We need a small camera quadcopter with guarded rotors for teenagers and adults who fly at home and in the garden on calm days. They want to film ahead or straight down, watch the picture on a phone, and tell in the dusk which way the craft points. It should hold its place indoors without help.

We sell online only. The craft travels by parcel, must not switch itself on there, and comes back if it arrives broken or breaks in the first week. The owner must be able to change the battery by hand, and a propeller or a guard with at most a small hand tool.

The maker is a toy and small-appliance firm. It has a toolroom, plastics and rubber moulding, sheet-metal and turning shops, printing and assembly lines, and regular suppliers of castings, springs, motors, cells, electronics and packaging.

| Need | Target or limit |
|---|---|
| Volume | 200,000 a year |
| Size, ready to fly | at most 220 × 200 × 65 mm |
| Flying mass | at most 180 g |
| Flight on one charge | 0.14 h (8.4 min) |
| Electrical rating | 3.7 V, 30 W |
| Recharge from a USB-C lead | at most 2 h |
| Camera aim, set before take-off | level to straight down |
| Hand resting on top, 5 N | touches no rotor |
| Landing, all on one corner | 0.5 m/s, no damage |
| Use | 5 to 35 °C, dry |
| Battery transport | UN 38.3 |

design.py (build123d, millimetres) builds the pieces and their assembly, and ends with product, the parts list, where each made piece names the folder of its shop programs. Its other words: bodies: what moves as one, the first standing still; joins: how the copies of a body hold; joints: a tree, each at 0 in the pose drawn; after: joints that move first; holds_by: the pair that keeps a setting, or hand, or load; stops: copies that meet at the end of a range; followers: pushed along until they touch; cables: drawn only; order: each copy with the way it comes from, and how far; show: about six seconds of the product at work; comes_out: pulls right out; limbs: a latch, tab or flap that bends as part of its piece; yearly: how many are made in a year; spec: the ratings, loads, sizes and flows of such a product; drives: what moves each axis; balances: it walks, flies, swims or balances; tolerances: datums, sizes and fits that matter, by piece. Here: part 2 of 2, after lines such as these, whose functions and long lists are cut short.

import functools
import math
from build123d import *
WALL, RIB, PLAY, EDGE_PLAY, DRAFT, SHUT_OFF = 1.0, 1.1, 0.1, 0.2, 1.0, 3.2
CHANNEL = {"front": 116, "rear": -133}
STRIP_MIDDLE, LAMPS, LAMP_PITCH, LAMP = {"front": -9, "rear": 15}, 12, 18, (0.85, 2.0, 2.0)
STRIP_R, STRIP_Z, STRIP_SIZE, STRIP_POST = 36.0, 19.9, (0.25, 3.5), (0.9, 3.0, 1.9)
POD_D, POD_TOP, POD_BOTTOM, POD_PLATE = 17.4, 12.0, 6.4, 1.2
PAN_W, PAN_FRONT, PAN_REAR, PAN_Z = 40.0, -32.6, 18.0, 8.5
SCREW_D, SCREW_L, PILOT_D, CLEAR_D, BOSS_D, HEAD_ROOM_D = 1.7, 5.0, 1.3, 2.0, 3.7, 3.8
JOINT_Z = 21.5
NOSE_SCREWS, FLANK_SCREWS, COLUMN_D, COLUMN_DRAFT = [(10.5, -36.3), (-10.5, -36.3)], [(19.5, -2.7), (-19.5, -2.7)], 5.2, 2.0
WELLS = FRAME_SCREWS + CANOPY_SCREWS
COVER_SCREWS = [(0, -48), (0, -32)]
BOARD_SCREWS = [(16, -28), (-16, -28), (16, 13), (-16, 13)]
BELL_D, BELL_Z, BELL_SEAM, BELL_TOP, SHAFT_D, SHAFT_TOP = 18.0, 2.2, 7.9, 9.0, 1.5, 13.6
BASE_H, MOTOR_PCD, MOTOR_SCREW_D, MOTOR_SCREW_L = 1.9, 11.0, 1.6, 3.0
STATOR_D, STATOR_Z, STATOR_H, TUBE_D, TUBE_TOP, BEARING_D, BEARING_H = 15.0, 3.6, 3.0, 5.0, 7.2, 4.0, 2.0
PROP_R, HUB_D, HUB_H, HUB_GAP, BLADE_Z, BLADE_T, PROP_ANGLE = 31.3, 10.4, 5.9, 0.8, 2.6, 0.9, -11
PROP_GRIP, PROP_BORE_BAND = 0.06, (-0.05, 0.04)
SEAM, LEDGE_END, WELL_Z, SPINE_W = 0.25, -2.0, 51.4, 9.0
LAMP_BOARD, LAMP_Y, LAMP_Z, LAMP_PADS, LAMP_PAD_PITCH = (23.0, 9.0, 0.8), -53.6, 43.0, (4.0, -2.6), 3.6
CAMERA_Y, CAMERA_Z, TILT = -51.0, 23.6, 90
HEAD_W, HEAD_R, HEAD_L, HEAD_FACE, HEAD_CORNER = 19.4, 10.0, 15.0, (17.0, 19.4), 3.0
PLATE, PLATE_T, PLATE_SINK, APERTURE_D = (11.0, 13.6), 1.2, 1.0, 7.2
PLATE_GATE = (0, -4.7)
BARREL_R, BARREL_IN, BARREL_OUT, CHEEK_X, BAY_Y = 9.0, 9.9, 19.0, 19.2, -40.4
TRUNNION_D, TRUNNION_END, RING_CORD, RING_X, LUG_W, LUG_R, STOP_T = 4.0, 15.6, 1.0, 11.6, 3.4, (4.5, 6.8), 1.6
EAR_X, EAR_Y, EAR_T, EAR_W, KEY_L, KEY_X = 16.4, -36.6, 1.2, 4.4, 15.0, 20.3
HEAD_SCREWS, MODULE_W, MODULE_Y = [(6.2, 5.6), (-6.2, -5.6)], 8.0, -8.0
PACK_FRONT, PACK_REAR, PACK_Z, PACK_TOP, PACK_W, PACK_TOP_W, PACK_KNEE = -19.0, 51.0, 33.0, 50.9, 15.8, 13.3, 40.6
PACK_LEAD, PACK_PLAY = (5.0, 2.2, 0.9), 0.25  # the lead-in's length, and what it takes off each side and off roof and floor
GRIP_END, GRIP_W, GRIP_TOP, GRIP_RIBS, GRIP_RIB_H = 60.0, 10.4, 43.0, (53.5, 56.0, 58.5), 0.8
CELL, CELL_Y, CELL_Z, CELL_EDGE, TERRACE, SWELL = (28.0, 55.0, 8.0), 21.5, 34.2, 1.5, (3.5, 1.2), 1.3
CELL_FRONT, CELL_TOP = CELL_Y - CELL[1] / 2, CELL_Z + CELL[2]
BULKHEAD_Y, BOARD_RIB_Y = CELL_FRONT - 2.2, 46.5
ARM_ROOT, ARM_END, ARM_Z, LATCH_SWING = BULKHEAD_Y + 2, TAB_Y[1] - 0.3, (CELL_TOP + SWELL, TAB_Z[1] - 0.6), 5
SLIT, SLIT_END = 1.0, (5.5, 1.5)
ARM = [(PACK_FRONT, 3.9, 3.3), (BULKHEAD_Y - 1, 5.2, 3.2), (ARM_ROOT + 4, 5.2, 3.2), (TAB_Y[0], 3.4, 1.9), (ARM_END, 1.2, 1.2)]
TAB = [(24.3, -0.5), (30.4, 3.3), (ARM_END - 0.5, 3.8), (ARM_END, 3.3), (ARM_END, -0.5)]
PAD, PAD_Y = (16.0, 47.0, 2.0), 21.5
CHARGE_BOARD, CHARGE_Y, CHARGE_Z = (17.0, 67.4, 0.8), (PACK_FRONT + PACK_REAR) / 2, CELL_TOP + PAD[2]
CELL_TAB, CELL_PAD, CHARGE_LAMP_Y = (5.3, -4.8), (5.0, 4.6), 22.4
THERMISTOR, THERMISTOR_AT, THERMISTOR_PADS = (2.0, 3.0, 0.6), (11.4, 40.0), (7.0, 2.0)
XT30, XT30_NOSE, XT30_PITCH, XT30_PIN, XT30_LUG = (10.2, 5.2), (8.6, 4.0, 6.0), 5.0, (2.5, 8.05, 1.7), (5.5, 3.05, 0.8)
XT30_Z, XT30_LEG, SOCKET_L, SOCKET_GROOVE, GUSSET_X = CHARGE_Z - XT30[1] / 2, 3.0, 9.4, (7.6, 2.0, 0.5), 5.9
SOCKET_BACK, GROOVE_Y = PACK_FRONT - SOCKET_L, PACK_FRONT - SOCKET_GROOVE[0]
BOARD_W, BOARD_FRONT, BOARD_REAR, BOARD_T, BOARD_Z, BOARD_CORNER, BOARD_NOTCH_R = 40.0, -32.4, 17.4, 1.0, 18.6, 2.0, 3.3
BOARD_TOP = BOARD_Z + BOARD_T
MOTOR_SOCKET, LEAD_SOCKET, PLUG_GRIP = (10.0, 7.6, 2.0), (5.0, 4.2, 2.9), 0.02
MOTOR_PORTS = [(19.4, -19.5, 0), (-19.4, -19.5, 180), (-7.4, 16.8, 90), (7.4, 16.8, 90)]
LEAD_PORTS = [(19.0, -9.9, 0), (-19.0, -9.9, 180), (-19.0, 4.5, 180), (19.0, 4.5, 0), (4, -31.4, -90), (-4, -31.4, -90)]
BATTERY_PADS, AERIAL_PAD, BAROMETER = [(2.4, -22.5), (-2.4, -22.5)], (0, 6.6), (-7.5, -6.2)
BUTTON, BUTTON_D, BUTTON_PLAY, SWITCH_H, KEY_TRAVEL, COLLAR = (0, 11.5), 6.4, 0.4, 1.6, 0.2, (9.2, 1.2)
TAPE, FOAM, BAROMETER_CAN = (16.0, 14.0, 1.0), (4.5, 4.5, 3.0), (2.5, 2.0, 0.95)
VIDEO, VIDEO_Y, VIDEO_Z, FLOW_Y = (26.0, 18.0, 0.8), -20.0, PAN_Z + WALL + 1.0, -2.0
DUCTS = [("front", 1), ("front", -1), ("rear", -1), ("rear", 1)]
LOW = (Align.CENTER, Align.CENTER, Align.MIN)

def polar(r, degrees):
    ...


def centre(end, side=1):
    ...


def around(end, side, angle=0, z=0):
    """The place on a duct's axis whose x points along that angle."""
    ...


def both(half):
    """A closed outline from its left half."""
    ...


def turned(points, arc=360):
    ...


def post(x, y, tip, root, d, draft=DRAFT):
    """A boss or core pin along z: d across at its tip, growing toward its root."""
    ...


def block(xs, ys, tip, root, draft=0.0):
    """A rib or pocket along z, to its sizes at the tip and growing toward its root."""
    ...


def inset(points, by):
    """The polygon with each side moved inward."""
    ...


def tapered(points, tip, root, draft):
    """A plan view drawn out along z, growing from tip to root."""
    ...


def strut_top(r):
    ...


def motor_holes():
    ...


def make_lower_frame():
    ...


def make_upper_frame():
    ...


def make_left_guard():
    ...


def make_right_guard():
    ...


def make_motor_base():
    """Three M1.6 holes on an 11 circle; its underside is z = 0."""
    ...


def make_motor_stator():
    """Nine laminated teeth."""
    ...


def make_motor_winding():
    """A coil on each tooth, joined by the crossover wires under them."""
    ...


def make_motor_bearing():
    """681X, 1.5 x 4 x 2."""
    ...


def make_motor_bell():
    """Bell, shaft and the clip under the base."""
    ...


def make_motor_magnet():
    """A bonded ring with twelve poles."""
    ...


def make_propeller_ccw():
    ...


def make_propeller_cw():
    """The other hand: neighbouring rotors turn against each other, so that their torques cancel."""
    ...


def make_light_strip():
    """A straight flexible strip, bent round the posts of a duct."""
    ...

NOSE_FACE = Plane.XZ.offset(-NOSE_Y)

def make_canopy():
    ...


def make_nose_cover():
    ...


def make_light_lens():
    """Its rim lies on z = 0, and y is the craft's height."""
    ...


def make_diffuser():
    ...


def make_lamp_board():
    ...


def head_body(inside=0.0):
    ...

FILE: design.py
def head_back(inside=0.0):
    """Half a drum about the tilt axis."""
    w, r, corner = HEAD_W / 2 - inside, HEAD_R - inside, HEAD_CORNER - inside
    with BuildPart() as p:
        with BuildSketch() as s:
            Polygon((-w, 0), (w, 0), (w, r), (-w, r), align=None)
            fillet(s.vertices().group_by(Axis.Y)[-1], corner)
        revolve(axis=Axis.X, revolution_arc=360)
        add(tapered(both([(w + 0.01 - 0.2, -12), (w + 0.01 - 0.2, 12)]), -HEAD_R, 0, 1.1), mode=Mode.INTERSECT)
    return p.part


def along_x(shape, side=1):
    return Rot(0, 90 * side, 0) * shape


@functools.cache
def make_camera_front():
    pocket, sunk = MODULE_W / 2 + PLAY, HEAD_L - PLATE_SINK - PLATE_T
    with BuildPart() as p:
        add(head_body())
        fillet(p.faces().sort_by(Axis.Z)[-1].edges(), 0.4)
        with BuildPart(mode=Mode.SUBTRACT):
            add(head_body(WALL + 0.1))
            add(block((-9, 9), (-10, 10), sunk - PLATE_T, HEAD_L), mode=Mode.SUBTRACT)
            # Pocket for the module and bosses for the back
            add(block((-pocket - RIB, pocket + RIB), (-pocket - RIB, pocket + RIB), -MODULE_Y - 1, HEAD_L, 0.6), mode=Mode.SUBTRACT)
            add([post(x, y, -1, HEAD_L, BOSS_D - 0.2, 0.6) for x, y in HEAD_SCREWS], mode=Mode.SUBTRACT)
            add([block((x, math.copysign(10, x)), (y - 0.8, y + 0.8), -1, HEAD_L, 0.6) for x, y in HEAD_SCREWS], mode=Mode.SUBTRACT)
        add(block((-pocket, pocket), (-pocket, pocket), sunk - PLATE_T, 2, 0.6), mode=Mode.SUBTRACT)
        add([post(x, y, SCREW_L - 0.2, -1, PILOT_D, 0) for x, y in HEAD_SCREWS], mode=Mode.SUBTRACT)
        # The face dishes in to the plate's seat
        for z, (w, h), corner in ((sunk, PLATE, 1.8), (sunk + PLATE_T, PLATE, 1.8), (HEAD_L + 0.05, (HEAD_FACE[0] - 1.9, HEAD_FACE[1] - 1.9), 2.4)):
            with BuildSketch(Plane.XY.offset(z)):
                RectangleRounded(w + 2 * PLAY, h + 2 * PLAY, corner + PLAY)
        loft(ruled=True, mode=Mode.SUBTRACT)
        add(post(0, 0, 5, HEAD_L, 5.4, 0), mode=Mode.SUBTRACT)
        add(post(*PLATE_GATE, sunk - 0.5, HEAD_L, 1.5, 0), mode=Mode.SUBTRACT)  # room for the stub of the plate's gate
        # Trunnions, and the lug that ends the tilt
        r, start = TRUNNION_D / 2, HEAD_W / 2 - WALL
        add([along_x(turned([(0, start), (r, start), (r, TRUNNION_END - 0.4), (r - 0.4, TRUNNION_END), (0, TRUNNION_END)]), s) for s in (1, -1)])
        add(block((start, BARREL_IN + 2), [-r for r in LUG_R], LUG_W, 0, DRAFT))
    return p.part


@functools.cache
def make_camera_back():
    with BuildPart() as p:
        add(head_back())
        with BuildPart(mode=Mode.SUBTRACT):
            add(head_back(WALL + 0.1))
            add([post(x, y, 1, -HEAD_R, HEAD_ROOM_D + 1.6, 0.6) for x, y in HEAD_SCREWS], mode=Mode.SUBTRACT)
        add([post(x, y, -WALL, -HEAD_R, HEAD_ROOM_D - 0.3, 0.6) for x, y in HEAD_SCREWS], mode=Mode.SUBTRACT)
        add([post(x, y, -2, 1, CLEAR_D, 0) for x, y in HEAD_SCREWS], mode=Mode.SUBTRACT)
        # Slot for the ribbon through the whole tilt, and notches for the trunnions
        add(block((-3.2, 3.2), (-HEAD_R - 1, 1.5), -HEAD_R - 1, 1, DRAFT), mode=Mode.SUBTRACT)
        add(along_x(post(0, 0, -12, 12, TRUNNION_D + 0.2, 0)), mode=Mode.SUBTRACT)
    return p.part


def make_face_plate():
    with BuildPart() as p:
        with BuildSketch():
            RectangleRounded(*PLATE, 1.8)
        extrude(amount=PLATE_T)
        r = APERTURE_D / 2
        add(turned([(0, 0), (r - 0.8, 0), (r - 0.8, PLATE_T - 0.4), (r, PLATE_T), (0, PLATE_T)]), mode=Mode.SUBTRACT)
    return p.part


def make_camera_module():
    """An 8 x 8 sensor block with its lens; z = 0 is the shoulder that it seats on."""
    with BuildPart() as p:
        add(block((-MODULE_W / 2, MODULE_W / 2), (-MODULE_W / 2, MODULE_W / 2), -4, 0))
        add(turned([(0, 0), (2.5, 0), (2.5, 1.0), (1.9, 1.0), (1.5, 0.6), (1.1, 0.6), (0.6, 0.9), (0, 1.0)]))
    return p.part


@functools.cache
def make_camera_barrel():
    """A cup along z, open toward the head at z = 0; x points to the tail. The hub carries the trunnion, and the ribs stop the lug."""
    length, bore = BARREL_OUT - BARREL_IN, TRUNNION_D / 2 + 0.2
    gland, ear = TRUNNION_D / 2 + 0.8 * RING_CORD, EAR_X - BARREL_IN
    with BuildPart() as p:
        add(turned([(BARREL_R, 0), (BARREL_R - 0.15, length - 0.4), (BARREL_R - 0.55, length), (0, length), (0, length - 1.4), (bore - 0.05, length - 1.4), (bore, 2.6), (gland, 2.6), (gland, 0.4),
                    (gland + 0.3, 0), (gland + 1.2, 0), (gland + 1.3, length - WALL), (BARREL_R - WALL - 0.15, length - WALL), (BARREL_R - WALL, 0)]))
        with BuildPart():
            for angle, face, way in ((0, 0, 1), (-TILT, -LUG_W, -1)):
                add(Rot(0, 0, angle) * block((1, BARREL_R), (face + way * 0.08, face + way * (0.08 + STOP_T)), 0.1, length - 0.5, 0.5))
            add(turned([(gland + 0.6, 0), (BARREL_R - 0.6, 0), (BARREL_R - 0.6, length), (gland + 0.6, length)]), mode=Mode.INTERSECT)
        # The key that the two frames hold between them, and the ear that is screwed to the lower one
        add(block((-KEY_L / 2, KEY_L / 2), (-EAR_T / 2, EAR_T / 2), KEY_X - BARREL_IN, length - 0.5))
        reach = EAR_Y - CAMERA_Y
        with BuildSketch(Plane.XZ.offset(-EAR_T / 2)):
            Polygon((BARREL_R - 0.8, ear - EAR_W / 2 - 0.3), (reach + 2.2, ear - EAR_W / 2), (reach + 2.2, ear + EAR_W / 2 - 0.2), (BARREL_R - 0.8, ear + EAR_W / 2), align=None)
            with Locations((reach, ear)):
                Circle(CLEAR_D / 2, mode=Mode.SUBTRACT)
        extrude(amount=EAR_T)
    return p.part


def make_friction_ring():
    with BuildPart() as p:
        Torus(TRUNNION_D / 2 + RING_CORD / 2, RING_CORD / 2)
    return p.part


# ---------------------------------------------------------------- battery

def sideways(ys, zs, tip, root, draft=0.6):
    """A rib or pocket along x."""
    return Plane.YZ * block(ys, zs, tip, root, draft)


def pack_section(inside, narrower=0.0, lower=0.0):
    side = [(PACK_W - narrower, PACK_Z + 0.2 + lower), (PACK_W - narrower, PACK_KNEE), (PACK_TOP_W - narrower, PACK_TOP - 0.3 - lower)]
    with BuildSketch() as s:
        Polygon(*inset([(0, PACK_Z + lower), *side, (0, PACK_TOP - lower), *both(side)[3:]], inside), align=None)
        fillet([v for v in s.vertices() if abs(v.X) > 5 and v.Y > PACK_KNEE + 2], 3.2 - inside)
        fillet([v for v in s.vertices() if abs(v.X) > 5 and v.Y < PACK_Z + 4], 1.3 - inside)
    return s.sketch


def pack_body(inside=0.0, start=0.0):
    """The left half of the battery's case, drafted from its seam at x = 0: a tapered nose, and a tail to pinch."""
    with BuildPart() as p:
        for y, less in ((PACK_FRONT - 0.1, PACK_LEAD[1:]), (PACK_FRONT + PACK_LEAD[0], ()), (PACK_REAR + 1, ())):
            with BuildSketch(Plane.XZ.offset(-y)):
                add(pack_section(inside, *less))
        loft(ruled=True)
        with BuildSketch(Plane.XY.offset(PACK_Z - 1)):
            Polygon((start, PACK_FRONT + inside), (20, PACK_FRONT + inside + 0.25), (20, PACK_REAR - inside - 0.25), (start, PACK_REAR - inside), align=None)
        extrude(amount=30, mode=Mode.INTERSECT)
        for x, less in ((start, inside), (GRIP_W - inside, inside + 0.15)):
            with BuildSketch(Plane.YZ.offset(x)):
                with Locations(((PACK_REAR - 4 + GRIP_END) / 2, (PACK_Z + 0.05 + GRIP_TOP) / 2)):
                    RectangleRounded(GRIP_END - PACK_REAR + 4 - 2 * less, GRIP_TOP - PACK_Z - 0.05 - 2 * less, 1.5 - less)
        loft(ruled=True)
    return p.part


def pack_side(z):
    return PACK_W + (z - PACK_KNEE) * (PACK_TOP_W - PACK_W) / (PACK_TOP - 0.3 - PACK_KNEE)


def latch_arm():
    """The wall thickens inward to the arm's root and thins toward the tab; it is thicker below, so that the leaning arm bends level."""
    low, high = ARM_Z
    with BuildPart() as p:
        for y, below, above in ARM:
            with BuildSketch(Plane.XZ.offset(-y)):
                Polygon((pack_side(low) - 0.6, low), (pack_side(high) - 0.6, high), (pack_side(high) - above, high - 0.05), (pack_side(low) - below, low + 0.08), align=None)
        loft(ruled=True)
        add(pack_body(WALL - 0.3), mode=Mode.INTERSECT)
    return p.part


def latch_tab():
    """A ramp ahead, a square face behind, a sloping top and two finger dimples."""
    low, high = ARM_Z
    with BuildPart() as p:
        for z in ARM_Z:
            with BuildSketch(Plane.XY.offset(z)):
                Polygon(*[(pack_side(z) + out, y - (0.05 if out > 0 else 0)) for y, out in TAB], align=None)
        loft(ruled=True)
        with BuildSketch(Plane.XZ.offset(-TAB[0][0])):
            Polygon((12, low - 0.02), (20, low + 0.08), (20, high - 3), (pack_side(high) + 2.4, high - 0.05), (12, high + 0.02), align=None)
        extrude(amount=-20, mode=Mode.INTERSECT)
        add([sideways((y - 0.8, y + 0.8), (low + 1.1, high - 1.5), pack_side(low) + 1.2, 21, 2) for y in (ARM_END - 2.2, ARM_END - 4.9)], mode=Mode.SUBTRACT)
    return p.part


@functools.cache
def make_left_case():
    board = CHARGE_BOARD[0] / 2
    with BuildPart() as p:
        add(pack_body())
        with BuildPart(mode=Mode.SUBTRACT):
            add(pack_body(WALL, -1))
            # A bulkhead between the plug's legs and the cell with its tabs
            add(sideways((BULKHEAD_Y - WALL / 2, BULKHEAD_Y + WALL / 2), (PACK_Z, CHARGE_Z - PLAY), -1, 18, 0.5), mode=Mode.SUBTRACT)
            # Ribs that are slotted for the charge board; the front one also ties the latch's root to the roof
            for y in (BULKHEAD_Y, BOARD_RIB_Y):
                add(sideways((y - WALL / 2, y + WALL / 2), (CHARGE_Z - 1, PACK_TOP), board - 1.2, 18, 0.5), mode=Mode.SUBTRACT)
                add(sideways((y - 2, y + 2), (CHARGE_Z - PLAY, CHARGE_Z + CHARGE_BOARD[2] + PLAY), board + EDGE_PLAY, board - 2, 0))
        # The latch: a spring arm cut from the side, clear of a swollen cell; the lower slit widens to a round end, which eases the root
        (low, high), (run, r) = ARM_Z, SLIT_END
        with BuildSketch(Plane.YZ.offset(10)) as slit:
            Polygon((ARM_ROOT, low - 2 * r - 1.2), (ARM_ROOT + run, low - SLIT), (ARM_END + SLIT, low - SLIT), (ARM_END + SLIT, high + SLIT), (ARM_ROOT, high + SLIT),
                    (ARM_ROOT, high), (ARM_END, high), (ARM_END, low), (ARM_ROOT, low), align=None)
            fillet(slit.vertices().group_by(Axis.X)[0].sort_by(Axis.Y)[2:], 0.45)
            fillet(slit.vertices().group_by(Axis.X)[0].sort_by(Axis.Y)[:2], r)
        extrude(amount=10, mode=Mode.SUBTRACT)
        add([latch_arm(), latch_tab()])
        add([sideways((y - 0.5, y + 0.5), (PACK_Z + 1.4, GRIP_TOP - 1.3), GRIP_W + GRIP_RIB_H, GRIP_W - 0.2, 5) for y in GRIP_RIBS])
        # Openings for the XT30 plug, the USB-C socket and the charge lamp
        add(sideways((PACK_FRONT - 1, PACK_FRONT + 1.5), (XT30_Z - XT30[1] / 2 - EDGE_PLAY, XT30_Z + XT30[1] / 2 + PLAY), XT30[0] / 2 + EDGE_PLAY, -1), mode=Mode.SUBTRACT)
        with BuildSketch(Plane.XZ.offset(-PACK_REAR - 1)):
            with Locations((0, CHARGE_Z + CHARGE_BOARD[2] + 1.65)):
                RectangleRounded(9.5, 3.8, 0.6)  # USB Type-C receptacle, 8.94 x 3.26
        extrude(amount=2.3, mode=Mode.SUBTRACT)
        add(post(0, CHARGE_LAMP_Y, PACK_TOP - 2, PACK_TOP + 1, 1.4, 0), mode=Mode.SUBTRACT)
    return p.part


def make_battery_left():
    with BuildPart() as p:
        add(make_left_case())
        # Ribs under the roof and at the cell's ends run on as tongues that set the right half
        for y, face, way in [*[(y, PACK_TOP, -1) for y in (BULKHEAD_Y, BOARD_RIB_Y)], *[(y, PACK_Z, 1) for y in (CELL_FRONT + TERRACE[0] - 1.1, PACK_REAR + 1)]]:
            with BuildPart():
                add(sideways((y - WALL / 2, y + WALL / 2), (face, face + way * 2.5), 0, PACK_W, 0.5))
                add(pack_body(WALL / 2), mode=Mode.INTERSECT)
            add(sideways((y - WALL / 2, y + WALL / 2), (face + way * (WALL + 0.15), face + way * 2.5), -1.5, 0.2, 0))
    return p.part


def make_battery_right():
    with BuildPart() as p:
        add(make_left_case())
        mirror(about=Plane.YZ, mode=Mode.REPLACE)
    return p.part


def make_cell():
    """The pouch, with the sealed terrace from which its tabs leave."""
    (w, length, h), (deep, thick) = CELL, TERRACE
    with BuildPart() as p:
        add(block((-w / 2, w / 2), (deep - length / 2, length / 2), 0, h))
        fillet(p.edges().filter_by(Axis.Y), CELL_EDGE)
        add(block((-w / 2, w / 2), (-length / 2, deep - length / 2), (h - thick) / 2, (h + thick) / 2))
    return p.part


def make_cell_pad():
    """Sticky foam that covers the charge board's underside, and gives as the cell swells."""
    with BuildPart() as p:
        with BuildSketch():
            RectangleRounded(*PAD[:2], 1)
        extrude(amount=PAD[2])
    return p.part


def make_thermistor():
    with BuildPart() as p:
        Box(*THERMISTOR, align=LOW)
    return p.part


def make_tape():
    """Double-sided foam tape."""
    with BuildPart() as p:
        with BuildSketch():
            RectangleRounded(*TAPE[:2], 1)
        extrude(amount=TAPE[2])
    return p.part


def make_charge_board():
    with BuildPart() as p:
        with BuildSketch():
            RectangleRounded(*CHARGE_BOARD[:2], 1)
            for x, behind, d in (XT30_PIN, XT30_LUG):
                with Locations(*[(s * x, PACK_FRONT + behind - CHARGE_Y) for s in (1, -1)]):
                    Circle(d / 2 + PLAY, mode=Mode.SUBTRACT)
        extrude(amount=CHARGE_BOARD[2])
    return p.part


def make_battery_plug():
    """XT30 female for a board's edge; z is its line, z = 0 the shoulder behind its nose, and its legs point along y."""
    with BuildPart() as p:
        with BuildSketch():
            RectangleRounded(*XT30_NOSE[:2], 1.2)
        extrude(amount=XT30_NOSE[2])
        chamfer(p.faces().sort_by(Axis.Z)[-1].edges(), 0.4)
        with GridLocations(XT30_PITCH, 0, 2, 1):
            Cylinder(1.0, XT30_NOSE[2], align=LOW, mode=Mode.SUBTRACT)
        add(block((-XT30[0] / 2, XT30[0] / 2), (-XT30[1] / 2, XT30[1] / 2), -4, 0))
        for x, behind, d in (XT30_PIN, XT30_LUG):
            add([block((s * (x - 1), s * (x + d / 2 + 0.15)), (-1, 1), -behind - d / 2 - 0.15, -2.2) for s in (1, -1)])
            with BuildSketch(Plane.XZ):
                with Locations((x, -behind), (-x, -behind)):
                    Circle(d / 2)
            extrude(amount=-XT30[1] / 2 - XT30_LEG)
    return p.part


def make_battery_socket():
    """XT30 male with solder cups and a grip groove in each broad face; its mouth is at z = 0."""
    at, wide, deep = SOCKET_GROOVE
    with BuildPart() as p:
        add(block((-XT30[0] / 2, XT30[0] / 2), (-XT30[1] / 2, XT30[1] / 2), 0, SOCKET_L))
        for z, more in ((0, 0.8), (0.4, 0.2), (XT30_NOSE[2] + 0.2, 0.2)):
            with BuildSketch(Plane.XY.offset(z)):
                RectangleRounded(XT30_NOSE[0] + more, XT30_NOSE[1] + more, 1.2 + more / 2)
        loft(ruled=True, mode=Mode.SUBTRACT)
        add([block((-6, 6), (s * (XT30[1] / 2 - deep), s * 4), at - wide / 2, at + wide / 2) for s in (1, -1)], mode=Mode.SUBTRACT)
        add([Pos(s * XT30_PITCH / 2) * turned([(0, 1), (0.6, 1), (0.98, 1.5), (0.98, SOCKET_L + 2.5), (0, SOCKET_L + 2.5)]) for s in (1, -1)])
    return p.part


# ---------------------------------------------------------------- boards, plugs and small parts

def board_outline():
    w, c = BOARD_W / 2, BOARD_CORNER
    return both([(w - c, BOARD_FRONT), (w, BOARD_FRONT + c), (w, BOARD_REAR - c), (w - c, BOARD_REAR)])


def make_main_board():
    with BuildPart() as p:
        with BuildSketch():
            Polygon(*board_outline(), align=None)
            with Locations(*BOARD_SCREWS):
                Circle(CLEAR_D / 2, mode=Mode.SUBTRACT)
            with Locations(*FLANK_SCREWS):
                Circle(BOARD_NOTCH_R, mode=Mode.SUBTRACT)
        extrude(amount=BOARD_T)
    return p.part


def socket(size):
    """A side-entry socket that opens toward +x; the rib inside keys its plug."""
    w, d, h = size
    with BuildPart() as p:
        add(block((-d, 0), (-w / 2, w / 2), 0, h))
        add(block((1 - d, 1), (0.6 - w / 2, w / 2 - 0.6), 0.3, h - 0.3), mode=Mode.SUBTRACT)
        add(block((1 - d, 0), (0.6 - w / 2, 1 - w / 2), 0.3, 0.7))
    return p.part


def plug(size):
    w, d, h = size
    with BuildPart() as p:
        add(block((1 - d, 0), (0.6 - w / 2, w / 2 - 0.6), 0.3, h - 0.3 + PLUG_GRIP))
        add(block((1 - d, 0), (0.6 - w / 2, 1 - w / 2), 0.3, 0.7), mode=Mode.SUBTRACT)
        add(block((0, 1.2), (-w / 2, w / 2), 0.3, h - 0.1))
    return p.part


def make_motor_socket():
    return socket(MOTOR_SOCKET)


def make_motor_plug():
    return plug(MOTOR_SOCKET)


def make_lead_socket():
    return socket(LEAD_SOCKET)


def make_lead_plug():
    return plug(LEAD_SOCKET)


def make_video_board():
    with BuildPart() as p:
        Box(*VIDEO, align=LOW)
        with Locations((0, 0, VIDEO[2])):
            Box(7, 7, 0.9, align=LOW)
            with Locations((0, VIDEO[1] / 2 - 2), (0, 2 - VIDEO[1] / 2)):
                Box(9, 3.4, 1.2, align=LOW)
            with Locations((8, 2), (-8, 2)):
                Box(3.2, 2.5, 0.8, align=LOW)
    return p.part


def make_switch():
    """A tactile switch that hangs under the board from z = 0."""
    with BuildPart() as p:
        add(block((-1.5, 1.5), (-1.25, 1.25), -1.2, 0))
        add(post(0, 0, -0.5, -2, 1.56, 0), mode=Mode.SUBTRACT)
    return p.part


def make_switch_key():
    with BuildPart() as p:
        add(post(0, 0, -SWITCH_H, -0.5 - KEY_TRAVEL, 1.5, 0))
    return p.part


def make_power_button():
    """Its flange lies on the belly's floor at z = 0."""
    r, top = BUTTON_D / 2, BOARD_Z - SWITCH_H - BUTTON_PLAY - PAN_Z - WALL
    with BuildPart() as p:
        add(turned([(0, -1.7), (r - 0.4, -1.8), (r, -1.4), (r, 0), (r + 1, 0), (r + 1, 1), (1.2, 1), (1.0, top), (0, top)]))
    return p.part


def make_barometer():
    with BuildPart() as p:
        Box(*BAROMETER_CAN, align=LOW)
    return p.part


def make_barometer_foam():
    """Open-cell foam that keeps the rotors' wash off the barometer's vent."""
    with BuildPart() as p:
        with BuildSketch():
            RectangleRounded(*FOAM[:2], 0.6)
        extrude(amount=FOAM[2])
    return p.part


def pan_head(d, length, head_d, head_h, tip):
    with BuildPart() as p:
        add(turned([(0, -length), (tip[0] / 2, -length), (d / 2, tip[1] - length), (d / 2, 0), (head_d / 2, 0), (head_d / 2, head_h / 2), (head_d / 2 - 0.5, head_h), (0, head_h)]))
        with Locations((0, 0, head_h)):
            for angle in (0, 90):
                Box(head_d * 0.55, 0.4, 1.4, rotation=(0, 0, angle), mode=Mode.SUBTRACT)
    return p.part


def make_screw():
    return pan_head(SCREW_D, SCREW_L, 3.2, 1.4, (0.3, 1.36))


def make_motor_screw():
    return pan_head(MOTOR_SCREW_D, MOTOR_SCREW_L, 3.2, 1.3, (1.2, 0.2))


# ---------------------------------------------------------------- places

HERE, OVER = Location(), Rot(180, 0, 0)
MOTORS = [around(end, side, CHANNEL[end], POD_TOP) for end, side in DUCTS]
PROPS = [Location(centre(*d) + Vector(0, 0, POD_TOP + BELL_TOP), (0, 0, PROP_ANGLE)) for d in DUCTS]
HEAD = Location((0, CAMERA_Y, CAMERA_Z), (90, 0, 0))
BARRELS = [Location(Plane((s * BARREL_IN, CAMERA_Y, CAMERA_Z), (0, 1, 0), (s, 0, 0))) for s in (1, -1)]
MODULE_SEAT = HEAD_L - PLATE_SINK - 2 * PLATE_T

if __name__ == "__main__":
    base, stator, winding, bearing, bell, magnet = make_motor_base(), make_motor_stator(), make_motor_winding(), make_motor_bearing(), make_motor_bell(), make_motor_magnet()
    clockwise, anticlockwise, strip, barrel, ring = make_propeller_cw(), make_propeller_ccw(), make_light_strip(), make_camera_barrel(), make_friction_ring()
    screw, motor_screw, module = make_screw(), make_motor_screw(), make_camera_module()
    motor_socket, motor_plug, lead_socket, lead_plug = make_motor_socket(), make_motor_plug(), make_lead_socket(), make_lead_plug()
    motor_ports, lead_ports = ([Location((x, y, BOARD_TOP), (0, 0, a)) for x, y, a in ports] for ports in (MOTOR_PORTS, LEAD_PORTS))
    assembly = Compound(children=[
        HERE * make_lower_frame(),  # Lower frame-1
        HERE * make_upper_frame(),  # Upper frame-1
        HERE * make_canopy(),  # Canopy-1
        HERE * make_nose_cover(),  # Nose cover-1
        HERE * make_left_guard(),  # Left guard-1
        HERE * make_right_guard(),  # Right guard-1
        NOSE_FACE.location * make_light_lens(),  # Light bar lens-1
        NOSE_FACE.location * make_diffuser(),  # Diffuser-1
        Location((0, LAMP_Y, LAMP_Z + LAMP_BOARD[1] / 2), (90, 0, 0)) * make_lamp_board(),  # Lamp board-1
        *[around(end, side, STRIP_MIDDLE[end]) * strip for end, side in DUCTS],  # Light strip
        *[at * base for at in MOTORS],  # Motor base
        *[at * stator for at in MOTORS],  # Motor stator
        *[at * winding for at in MOTORS],  # Motor winding
        *[at * Pos(0, 0, z) * bearing for at in MOTORS for z in (0, TUBE_TOP - BEARING_H)],  # Motor bearing
        *[at * bell for at in MOTORS],  # Motor bell
        *[at * magnet for at in MOTORS],  # Motor magnet
        *[at * Pos(x, y, -POD_PLATE) * OVER * motor_screw for at in MOTORS for x, y in motor_holes()],  # Motor screw
        *[at * clockwise for at in PROPS[0::2]],  # Propeller CW
        *[at * anticlockwise for at in PROPS[1::2]],  # Propeller CCW
        HEAD * make_camera_front(),  # Camera front-1
        HEAD * make_camera_back(),  # Camera back-1
        HEAD * Pos(0, 0, MODULE_SEAT + PLATE_T) * make_face_plate(),  # Face plate-1
        HEAD * Pos(0, 0, MODULE_SEAT) * module,  # Camera module-1
        Location((0, FLOW_Y, PAN_Z + WALL)) * OVER * module,  # Camera module-2
        *[at * barrel for at in BARRELS],  # Camera barrel
        *[at * Pos(0, 0, RING_X - BARREL_IN) * ring for at in BARRELS],  # Friction ring
        Location((0, 0, BOARD_Z)) * make_main_board(),  # Main board-1
        *[at * motor_socket for at in motor_ports],  # Motor socket
        *[at * motor_plug for at in motor_ports],  # Motor plug
        *[at * lead_socket for at in lead_ports],  # Lead socket
        *[at * lead_plug for at in lead_ports],  # Lead plug
        Location((*BAROMETER, BOARD_TOP)) * make_barometer(),  # Barometer-1
        Location((*BAROMETER, BOARD_TOP + BAROMETER_CAN[2])) * make_barometer_foam(),  # Barometer foam-1
        Location((*BUTTON, BOARD_Z), (0, 0, 90)) * make_switch(),  # Switch-1
        Location((*BUTTON, BOARD_Z)) * make_switch_key(),  # Switch key-1
        Location((*BUTTON, PAN_Z + WALL)) * make_power_button(),  # Power button-1
        Location((0, VIDEO_Y, VIDEO_Z)) * make_video_board(),  # Video board-1
        Location((0, VIDEO_Y, PAN_Z + WALL)) * make_tape(),  # Foam tape-1
        Location((0, PAD_Y, CELL_TOP)) * make_cell_pad(),  # Cell pad-1
        Location((*THERMISTOR_AT, CELL_TOP)) * make_thermistor(),  # Thermistor-1
        HERE * make_battery_left(),  # Battery case left-1
        HERE * make_battery_right(),  # Battery case right-1
        Location((0, CELL_Y, CELL_Z)) * make_cell(),  # Cell-1
        Location((0, CHARGE_Y, CHARGE_Z)) * make_charge_board(),  # Charge board-1
        Location((0, PACK_FRONT, XT30_Z), (90, 0, 0)) * make_battery_plug(),  # Battery plug-1
        Location((0, PACK_FRONT, XT30_Z), (90, 0, 0)) * make_battery_socket(),  # Battery socket-1
        *[Location((x, y, JOINT_Z - WALL)) * OVER * screw for x, y in WELLS],  # Screw
        *[Location((x, y, WELL_Z - WALL)) * OVER * screw for x, y in COVER_SCREWS],  # Screw
        *[Location((x, y, BOARD_TOP)) * screw for x, y in BOARD_SCREWS],  # Screw
        *[Location((s * EAR_X, EAR_Y, CAMERA_Z + EAR_T / 2)) * screw for s in (1, -1)],  # Screw
        *[HEAD * Pos(x, y, -WALL) * OVER * screw for x, y in HEAD_SCREWS],  # Screw
    ])

GREY, BLACK = "#b4b6b8 plastic", "#1c1c1e plastic"
MOTOR = "brushless outrunner motor 1503, 8500 KV, 3.7 V 5 A, sensorless, knurled shaft"


def made(folder, material, finish):
    return {"folder": folder, "material": material, "finish": finish}


def copies(name, *numbers):
    return [f"{name}-{n}" for n in numbers]


def lead(d, colour, points, first, last, body="frame"):
    """A cable through the points, leaving along first and arriving along last."""
    points = [Vector(p) for p in points]
    ways = [Vector(first), *[(b - a).normalized() + (c - b).normalized() for a, b, c in zip(points, points[1:], points[2:])], Vector(last)]
    return {"d": d, "finish": f"{colour} rubber", "through": [[body, [round(v, 2) for v in p], [round(v, 3) for v in w.normalized()]] for p, w in zip(points, ways)]}


def on_duct(end, r, angle, z, aside=0.0):
    return (around(end, 1, angle) * Pos(r, aside, z)).position


def flipped(points, side):
    return [(side * p[0], p[1], p[2]) for p in map(tuple, points)]


def motor_lead(end, side, k, colour):
    """One of three phase wires: along the channel, under the duct's lining and on to its plug."""
    angle, z = CHANNEL[end], BOARD_TOP + MOTOR_SOCKET[2] / 2
    points = [on_duct(end, r, angle, h, k) for r, h in ((BELL_D / 2 - 1.3, POD_TOP + 0.9), (13, strut_top(13) - 0.3), (22, strut_top(22) - 1.6), (30, strut_top(30) - 1.0))]
    if end == "front":
        x, y, _ = MOTOR_PORTS[0]
        points += [on_duct(end, 33.6 - 0.2 * k, angle, 17.9, 0.9 * k - 0.2), on_duct(end, 35.5 - 0.8 * k, angle + 3, 18.7), on_duct(end, 36.3 - k, angle + 9, 19.1), (30, y + 1.2 - 1.4 * k, 19.6), (x + 1.2, y - 2 * k, z)]
    else:
        x, y, _ = MOTOR_PORTS[3]
        points += [on_duct(end, 33.8, angle, 17.9, k), (16.8, 20.1 - k, 19.9), (13.2, 22.4 - k, 21), (x + 1.6 + 1.5 * k, 22.6 - k, 21), (x + 2 * k, y + 1.2, z)]
    first, last = flipped([polar(1, angle), (-1, 0, 0) if end == "front" else (0, -1, 0)], side)
    return lead(0.7, colour, flipped(points, side), first, last)


def strip_lead(end, side, k, colour):
    """One of three cores, from the strip's end behind the lining, and with a bight of slack to its plug. Red goes to pin 1 of every socket."""
    way, (x, y, _) = (1, LEAD_PORTS[0]) if end == "front" else (-1, LEAD_PORTS[3])
    start, z = STRIP_MIDDLE[end] + way * (LAMPS * LAMP_PITCH / 2 - 4), STRIP_Z + STRIP_SIZE[1] / 2
    # The right sockets are the left ones turned round, and a strip that is fed from its other end lies upside down
    pin, level = side * k, way * side * k
    points = [on_duct(end, STRIP_R + out, start + way * turn, z + 0.3 + 0.7 * level) for out, turn in ((0.1, 0), (0.3, 8), (0.5, 16))]
    bight = [(35, -14), (29, -12.5)] if end == "front" else [(29.2, 8.2), (27.4, 5.2)]
    points += [(u, v + 0.3 * pin, z + 0.6 + 0.6 * level) for u, v in bight]
    first, last = flipped([polar(1, start + way * 90), (-1, 0, 0)], side)
    return lead(0.5, colour, flipped([*points, (x + 4.5, y + 0.9 * pin, z - 0.2 + 0.2 * level), (x + 1.2, y + pin, BOARD_TOP + 1.5)], side), first, last)

def lamp_lead(k, colour):
    """Through the deck's hatch, and in an arch of slack over the hood."""
    x, y, _ = LEAD_PORTS[4]
    way = [(x + k, y - 1.2, BOARD_TOP + 1.5), *[(u + 0.55 * k, *p) for u, *p in ((4.5, -36.4, 24.5), (4.5, -36.8, 30), (4.8, -36.5, 39), (5.2, -39, 47))]]
    return lead(0.5, colour, [*way, (5 + 1.2 * k, -44, 47.6), (4.4 + 2.8 * k, -49, 45.4), (LAMP_PADS[0] + LAMP_PAD_PITCH * k, LAMP_Y, LAMP_Z + LAMP_BOARD[1] / 2 + LAMP_PADS[1])], AHEAD, AHEAD)


def battery_lead(x, y, colour):
    """From the socket's solder cup round a loop, and through the hatch to the main board."""
    r, start = 6.3, SOCKET_BACK - 2.5
    loop = [(x, start + p.X, XT30_Z - r + p.Y) for p in (polar(r, a) for a in (90, 135, 180))]
    return lead(2.0, colour, [*loop, (x, -35.6, 30.2), (x, -31.6, 26.6), (x, -26.4, 24.3), (x, y, BOARD_TOP)], AHEAD, (0, 0.35, -1))


def cell_tab(x, colour):
    """From the terrace up behind the bulkhead, straight to its pad."""
    z = CELL_Z + CELL[2] / 2
    return lead(0.3, colour, [(x, CELL_FRONT, z), (x, CELL_FRONT - 1.2, z + 1.3), (x, CELL_FRONT - 1.2, CHARGE_Z - 1.5), (x, CELL_FRONT + 0.1, CHARGE_Z - 0.2), (x, CELL_TAB[1] + 1.5, CHARGE_Z - 0.15)], AHEAD, AFT, "battery")


def thermistor_lead(k):
    """Round the charge board's edge to a pad on its top."""
    x, y, top = THERMISTOR_AT[0] - THERMISTOR[0] / 2, THERMISTOR_AT[1] + k * THERMISTOR_PADS[1] / 2, CHARGE_Z + CHARGE_BOARD[2]
    return lead(0.3, "white", [(x, y, CELL_TOP + 0.3), (x - 1.2, y, CHARGE_Z - 0.3), (x - 2.3, y, top + 0.4), (THERMISTOR_PADS[0], y, top + 0.15)], (-1, 0, 0), (-1, 0, -0.2), "battery")


def video_lead(k, colour):
    """In a loop that lets its plug come out, then under the main board's front edge into the belly."""
    x, y, _ = LEAD_PORTS[5]
    r, z = 1.9, BOARD_TOP + 1.5
    loop = [(x - 0.8, y - 4 + p.X, z - r + p.Y) for p in (polar(r, a) for a in range(90, 271, 45))]
    way = [(x, y - 1.2, z), *loop, (x - 1.4, BOARD_FRONT, z - 2 * r), (x - 3, -28.5, 15.5), (x - 4, VIDEO_Y - 5, VIDEO_Z + VIDEO[2])]
    return lead(0.5, colour, [Vector(p) + Vector(0.8 * k, 0) for p in way], AHEAD, DOWN)


def camera_ribbon():
    cable = lead(0.2, "orange", [(0, CAMERA_Y - MODULE_SEAT + 4, CAMERA_Z), (0, CAMERA_Y - 3, CAMERA_Z), (0, CAMERA_Y + 4, CAMERA_Z - 2), (0, BAY_Y, CAMERA_Z - 1), (0, -36.4, 19.6), (0, BOARD_FRONT, 17.5),
                                 (0, -30.4, 14.5), (0, VIDEO_Y - VIDEO[1] / 2 + 0.3, VIDEO_Z + 1.4)], (0, 1, 0), (0, 1, 0))
    for point in cable["through"][:2]:
        point[0] = "camera"
    return cable


UP, DOWN, AFT, AHEAD = [0, 0, 1], [0, 0, -1], [0, 1, 0], [0, -1, 0]
CORES = [(-1, "red"), (0, "white"), (1, "black")]
ROTORS = ["front left rotor", "front right rotor", "rear right rotor", "rear left rotor"]
PROPELLERS = ["Propeller CW-1", "Propeller CCW-1", "Propeller CW-2", "Propeller CCW-2"]
PLUGS = [(f"Motor plug-{k}", f"Motor socket-{k}", port[2]) for k, port in enumerate(MOTOR_PORTS, 1)] + [(f"Lead plug-{k}", f"Lead socket-{k}", port[2]) for k, port in enumerate(LEAD_PORTS, 1)]


def put(names, way, travel=40, **more):
    return {"put": [names] if isinstance(names, str) else names, "from": way, "travel": travel, **more}


def motor(k):
    return [f"Motor {part}-{k}" for part in ("base", "stator", "winding", "bell", "magnet")] + copies("Motor bearing", 2 * k - 1, 2 * k)


product = {
    "name": "Ducted camera quadcopter, toy",
    "yearly": 200000,
    "pieces": {
        "Lower frame": made("lower_frame", "ABS", GREY),  # a translucent grade, through which the light strips shine
        "Upper frame": made("upper_frame", "ABS", GREY),
        "Canopy": made("canopy", "ABS", GREY),
        "Nose cover": made("nose_cover", "ABS", GREY),
        "Left guard": made("left_guard", "PP", GREY),
        "Right guard": made("right_guard", "PP", GREY),
        "Light bar lens": made("light_lens", "PC", "clear"),
        "Diffuser": made("diffuser", "PET", "white plastic"),
        "Propeller CW": made("propeller_cw", "PA6", "#3a3b3d plastic"),
        "Propeller CCW": made("propeller_ccw", "PA6", "#3a3b3d plastic"),
        "Camera front": made("camera_front", "ABS", BLACK),
        "Camera back": made("camera_back", "ABS", BLACK),
        "Face plate": made("face_plate", "ABS", "#333436 plastic"),
        "Camera barrel": made("camera_barrel", "ABS", BLACK),
        "Power button": made("power_button", "ABS", GREY),
        "Battery case left": made("battery_left", "ABS", GREY),
        "Battery case right": made("battery_right", "ABS", GREY),
        "Barometer foam": made("barometer_foam", "foam", "black foam"),
        "Foam tape": made("foam_tape", "foam", "black foam"),
        "Cell pad": made("cell_pad", "foam", "black foam"),
        "Main board": {"folder": "main_board", "material": "FR4"},
        "Charge board": {"folder": "charge_board", "material": "FR4"},
        "Lamp board": {"folder": "lamp_board", "material": "FR4"},
        "Motor base": {"bought": MOTOR, "finish": "black anodised aluminium", "material": "aluminium", "grams": 0.9,
                       "threads": [{"male": False, "d": MOTOR_SCREW_D, "pitch": 0.35, "from": [x, y, 0], "to": [x, y, BASE_H]} for x, y in motor_holes()]},
        "Motor stator": {"bought": MOTOR, "finish": "steel", "material": "steel", "grams": 1.7},
        "Motor winding": {"bought": MOTOR, "finish": "copper", "material": "copper", "grams": 1.1},
        "Motor bearing": {"bought": MOTOR, "finish": "steel", "material": "steel", "grams": 0.15},
        "Motor bell": {"bought": MOTOR, "finish": "stainless steel", "material": "steel", "grams": 2.1},
        "Motor magnet": {"bought": MOTOR, "finish": "blackened steel", "material": "bonded NdFeB", "grams": 0.9},
        "Light strip": {"bought": "flexible LED strip, 12 addressable RGB lamps, 3.7 V 0.15 W", "finish": "white plastic", "material": "polyimide", "grams": 0.5},
        "Camera module": {"bought": "camera module 8 x 8, with lens and ribbon", "finish": "black plastic", "material": "plastic", "grams": 0.6},
        "Video board": {"bought": "WiFi video module for two cameras, 3.7 V 1 W", "finish": "#1d3f7a plastic", "material": "FR4", "grams": 2.0},
        "Cell": {"bought": "lithium polymer pouch cell 802855, 3.7 V 1.3 Ah, 20C", "finish": "aluminium", "material": "pouch cell", "grams": 25},
        "Thermistor": {"bought": "film NTC thermistor 68k, B 4100, with two insulated leads", "finish": "#b0702a plastic", "material": "polyimide", "grams": 0.03},
        "Battery plug": {"bought": "XT30PW-F plug, 15 A, 30 A for a minute", "finish": "yellow plastic", "material": "PA6", "grams": 1.0},
        "Battery socket": {"bought": "XT30U-M socket, 15 A, 30 A for a minute", "finish": "yellow plastic", "material": "PA6", "grams": 0.8},
        "Motor socket": {"bought": "Molex Pico-Lock 2.0 socket, 3 poles, 6.5 A", "finish": "black plastic", "material": "PA6", "grams": 0.2},
        "Motor plug": {"bought": "Molex Pico-Lock 2.0 plug, 3 poles, 6.5 A", "finish": "black plastic", "material": "PA6", "grams": 0.15},
        "Lead socket": {"bought": "JST SH socket, 3 poles, 1 A", "finish": "white plastic", "material": "PA6", "grams": 0.07},
        "Lead plug": {"bought": "JST SH plug, 3 poles, 1 A", "finish": "white plastic", "material": "PA6", "grams": 0.04},
        "Barometer": {"bought": "pressure sensor BMP280", "finish": "steel", "material": "steel", "grams": 0.01},
        "Switch": {"bought": "tactile switch B3U-1000P", "finish": "steel", "material": "plastic", "grams": 0.02},
        "Switch key": {"bought": "tactile switch B3U-1000P", "finish": "black plastic", "material": "plastic", "grams": 0.01},
        "Friction ring": {"bought": f"ORING {TRUNNION_D:g}x{RING_CORD:g}"},
        "Screw": {"bought": f"TAPPING {SCREW_D:g}x{SCREW_L:g}"},
        "Motor screw": {"bought": f"ISO7045 M{MOTOR_SCREW_D:g}x{MOTOR_SCREW_L:g}"},  # with a dry nylon patch that locks the thread
    },
    "bodies": {
        "frame": ["Lower frame-1"],
        **{name: [f"Motor bell-{k}", f"Motor magnet-{k}", PROPELLERS[k - 1]] for k, name in enumerate(ROTORS, 1)},
        "camera": ["Camera front-1", "Camera back-1", "Face plate-1", "Camera module-1", *copies("Friction ring", 1, 2), *copies("Screw", 17, 18)],
        "battery": ["Battery case left-1", "Battery case right-1", "Cell-1", "Cell pad-1", "Thermistor-1", "Charge board-1", "Battery plug-1"],
        "button": ["Power button-1"],
        "key": ["Switch key-1"],
    },
    "joins": [
        # A fork under the bell's rim takes the press's force, and spares the bearings
        *[[PROPELLERS[k - 1], f"Motor bell-{k}", "press"] for k in range(1, 5)],
        *[[f"Light strip-{k}", "Lower frame-1", "glue"] for k in range(1, 5)],
        *[[socket_name, "Main board-1", "solder"] for _, socket_name, _ in PLUGS],
        *[[plug_name, socket_name, "press"] for plug_name, socket_name, _ in PLUGS],  # their contacts grip, and the motor plugs latch as well
        ["Left guard-1", "Lower frame-1", "snap"], ["Right guard-1", "Lower frame-1", "snap"],
        ["Nose cover-1", "Canopy-1", "snap"],  # its cheeks spring into the recess, but its two screws hold it
        ["Light bar lens-1", "Canopy-1", "glue"], ["Diffuser-1", "Canopy-1", "glue"],
        ["Face plate-1", "Camera front-1", "glue"], ["Camera module-1", "Camera front-1", "glue"], ["Camera module-2", "Lower frame-1", "glue"],
        ["Foam tape-1", "Lower frame-1", "glue"], ["Video board-1", "Foam tape-1", "glue"],
        ["Switch-1", "Main board-1", "solder"], ["Barometer-1", "Main board-1", "solder"],
        ["Barometer foam-1", "Barometer-1", "glue"],  # by two dots, clear of the vent
        ["Battery case left-1", "Battery case right-1", "weld"],  # ultrasonic, drawn without the ridge that melts
        ["Cell pad-1", "Cell-1", "glue"], ["Cell pad-1", "Charge board-1", "glue"], ["Thermistor-1", "Cell-1", "glue"], ["Battery plug-1", "Charge board-1", "solder"],
    ],
    "joints": [
        # Each rotor's axis points so that it runs forward: front left and rear right turn clockwise
        *[{"name": name, "type": "hinge", "on": "frame", "moves": name, "at": list(at.position), "axis": UP if k % 2 else DOWN} for k, (name, at) in enumerate(zip(ROTORS, PROPS))],
        {"name": "camera tilt", "type": "hinge", "on": "frame", "moves": "camera", "at": [0, CAMERA_Y, CAMERA_Z], "axis": [1, 0, 0], "range": [0, TILT], "holds_by": ["Friction ring-1", "Camera barrel-1"]},
        {"name": "battery", "type": "slide", "on": "frame", "moves": "battery", "at": [0, PACK_FRONT, XT30_Z], "axis": AFT, "range": [0, 78], "comes_out": True,
         "after": {"left latch": LATCH_SWING, "right latch": LATCH_SWING}, "holds_by": ["Battery case left-1", "Canopy-1"]},
        # The dome in the switch pushes the key back, and the button drops through its play by its weight
        {"name": "power button", "type": "slide", "on": "frame", "moves": "button", "at": [*BUTTON, PAN_Z], "axis": UP, "range": [0, BUTTON_PLAY + KEY_TRAVEL], "holds_by": "hand"},
        {"name": "switch key", "type": "slide", "on": "frame", "moves": "key", "at": [*BUTTON, BOARD_Z], "axis": UP, "range": [0, KEY_TRAVEL]},
    ],
    "followers": [{"joint": "switch key", "between": ["Switch key-1", "Power button-1"], "toward": -1}],
    "limbs": [{"name": f"{name} latch", "of": f"Battery case {name}-1", "box": [[min(s * 9.5, s * 21), ARM_ROOT + 0.5, ARM_Z[0] - 0.4], [max(s * 9.5, s * 21), ARM_END + 0.4, ARM_Z[1] + 0.4]],
               "at": [s * (pack_side(sum(ARM_Z) / 2) - sum(ARM[2][1:]) / 4), ARM_ROOT, sum(ARM_Z) / 2], "axis": [0, 0, s], "range": [0, LATCH_SWING]} for name, s in (("left", 1), ("right", -1))],
    "stops": [
        *[{"joint": "camera tilt", "at": at, "between": ["Camera front-1", "Camera barrel-1"]} for at in (0, TILT)],
        {"joint": "battery", "at": 0, "between": ["Battery case left-1", "Upper frame-1"]},
        {"joint": "power button", "at": 0, "between": ["Power button-1", "Lower frame-1"]},
        {"joint": "switch key", "at": KEY_TRAVEL, "between": ["Switch key-1", "Switch-1"]},
    ],
    "drives": [{"joint": name, "by": [f"Motor stator-{k}", f"Motor magnet-{k}"], "rated": 0.0032, "peak": 0.0045, "speed": 22000 * 6} for k, name in enumerate(ROTORS, 1)],
    "balances": True,  # it flies
    # Rails:
    #   PACK, 3.7 V, 9.5 A in hover and 18 A for seconds at full throttle: cell, its tabs, the charge board's protection, XT30 pair, two 18 AWG leads, main board with its on/off chip and regulator.
    #   VBAT, the same, behind the main transistor: the four bridges with their controllers, and two resettable fuses.
    #   VLIGHT and VVIDEO, 3.7 V, 0.3 A each, behind fuses that hold 0.5 A: four light strips and the lamp board, and the video board, each by a three-core lead and a JST SH plug.
    #   +3V0, 0.05 A, from the regulator: flight controller, inertial sensor, barometer and radio.
    #   VBUS, 5 V, 0.9 A, from the pack's USB-C socket: the switching charger, which reads the thermistor on the cell.
    # Each motor: its own controller, six-MOSFET bridge and shunt on the main board, three 26 AWG leads and a Pico-Lock plug; position comes from the back EMF, and there is no brake.
    # Both cameras: ribbons to the video board.
    # The power button: the switch under the main board works an on/off chip, which shuts off the main transistor and the regulator on a long press, whatever the firmware does.
    "cables": [
        *[motor_lead(end, side, k, colour) for end, side in DUCTS for k, colour in ((-1, "black"), (0, "grey"), (1, "black"))],
        *[strip_lead(end, side, *core) for end, side in DUCTS for core in CORES],
        *[route(*core) for route in (lamp_lead, video_lead) for core in CORES],
        *[battery_lead(*pad, colour) for pad, colour in zip(BATTERY_PADS, ("red", "black"))],
        # The cell's two tabs and the cameras' two ribbons are flat, and are drawn by their thickness
        *[cell_tab(s * CELL_TAB[0], colour) for s, colour in ((1, "red"), (-1, "black"))],
        *[thermistor_lead(k) for k in (1, -1)],
        camera_ribbon(),
        lead(0.2, "orange", [(0, FLOW_Y, PAN_Z + WALL + 4), (0, FLOW_Y - 4.5, PAN_Z + WALL + 5), (0, VIDEO_Y + VIDEO[1] / 2 - 0.3, VIDEO_Z + 1.4)], (0, -1, 0.8), AHEAD),
        # Wire aerials of the control radio and of the video board; their far ends are free
        lead(0.6, "black", [(*AERIAL_PAD, BOARD_TOP), (0, 10, 23.2), (0.3, 18, 24), (3.4, 26, 24), (4.2, 34, 24)], UP, AFT),
        lead(0.6, "black", [(11, VIDEO_Y + 7, VIDEO_Z + VIDEO[2]), (12.5, VIDEO_Y + 11, 13), (13.4, 0, 11.6), (13.4, 9, 11.2)], (0, 0.6, 1), AFT),
    ],
    "order": [
        {"put": ["Lower frame-1"]},
        *[put(motor(k), UP) for k in range(1, 5)],
        put(copies("Motor screw", *range(1, 13)), DOWN),
        put(copies("Light strip", 1, 2, 3, 4), UP),
        put(["Power button-1", "Camera module-2", "Foam tape-1"], UP),
        put("Video board-1", UP),
        # Both ribbons are plugged in while the video board lies open
        {"group": "camera", "steps": [{"put": ["Camera front-1"]}, put("Camera module-1", AFT), put("Face plate-1", AHEAD), put("Camera back-1", AFT), put(copies("Screw", 17, 18), AFT),
                                      *[put(f"{name}-{k}", [s, 0, 0]) for name in ("Friction ring", "Camera barrel") for k, s in ((1, 1), (2, -1))]]},
        put("@camera", UP),
        put(copies("Screw", 15, 16), UP),
        # Sockets, switch and barometer are placed and reflowed with the board's other parts
        # The battery socket's two leads are soldered into the board at the bench
        {"group": "main board", "steps": [{"put": ["Main board-1"]}, put([socket_name for _, socket_name, _ in PLUGS], UP), put(["Switch-1", "Switch key-1"], DOWN), put("Barometer-1", UP), put("Barometer foam-1", UP)]},
        put("@main board", UP),
        put(copies("Screw", 11, 12, 13, 14), UP),
        *[{"put": [plug_name], "path": [[round(v, 2) for v in polar((MOTOR_SOCKET if "Motor" in plug_name else LEAD_SOCKET)[1] - 0.8, angle)], [0, 0, 40]]} for plug_name, _, angle in PLUGS],
        # Battery socket and lamp board stand up on their leads, pass through the hatch as the deck comes down, and are then seated from above
        put("Upper frame-1", UP),
        put(copies("Screw", 1, 2, 3, 4), DOWN),
        put(["Lamp board-1", "Battery socket-1"], UP),
        {"group": "canopy", "steps": [{"put": ["Canopy-1"]}, put("Diffuser-1", AHEAD), put("Light bar lens-1", AHEAD), put("Nose cover-1", UP), put(copies("Screw", 9, 10), DOWN)]},
        put("@canopy", UP),
        put(copies("Screw", 5, 6, 7, 8), DOWN),
        put(PROPELLERS[:2], UP),
        *[put(PROPELLERS[k], UP, turn={"at": list(PROPS[k].position), "axis": UP, "angle": angle - PROP_ANGLE}) for k, angle in ((2, 60), (3, 0))],
        put(["Left guard-1", "Right guard-1"], UP),
        {"group": "cell", "steps": [{"put": ["Charge board-1"]}, put("Battery plug-1", DOWN), put("Cell pad-1", DOWN), put("Cell-1", DOWN), put("Thermistor-1", UP)]},
        {"group": "battery", "steps": [{"put": ["Battery case right-1"]}, put("@cell", [1, 0, 0]), put("Battery case left-1", [1, 0, 0])]},
        put("@battery", AFT, 120),
    ],
    "show": [
        {"light": True, "seconds": 0.5},
        {"move": {"camera tilt": TILT}, "seconds": 1},
        {"move": {"camera tilt": 20}, "seconds": 0.8},
        {"move": {name: 720 for name in ROTORS}, "seconds": 1.2, "steady": True},
        {"move": {name: 3600 for name in ROTORS}, "seconds": 2.5, "steady": True},
    ],
    # The propellers' bores are gauged once the nylon is conditioned; the widest still grips its shaft
    "tolerances": {name: {"features": [{"at": [0, 0, HUB_H / 2], "size": list(PROP_BORE_BAND)}]} for name in ("Propeller CW", "Propeller CCW")},
    "spec": {"size": [194, 172, 57], "grams": 168, "volts": 3.7, "watts": 30, "run_hours": 0.14},
}
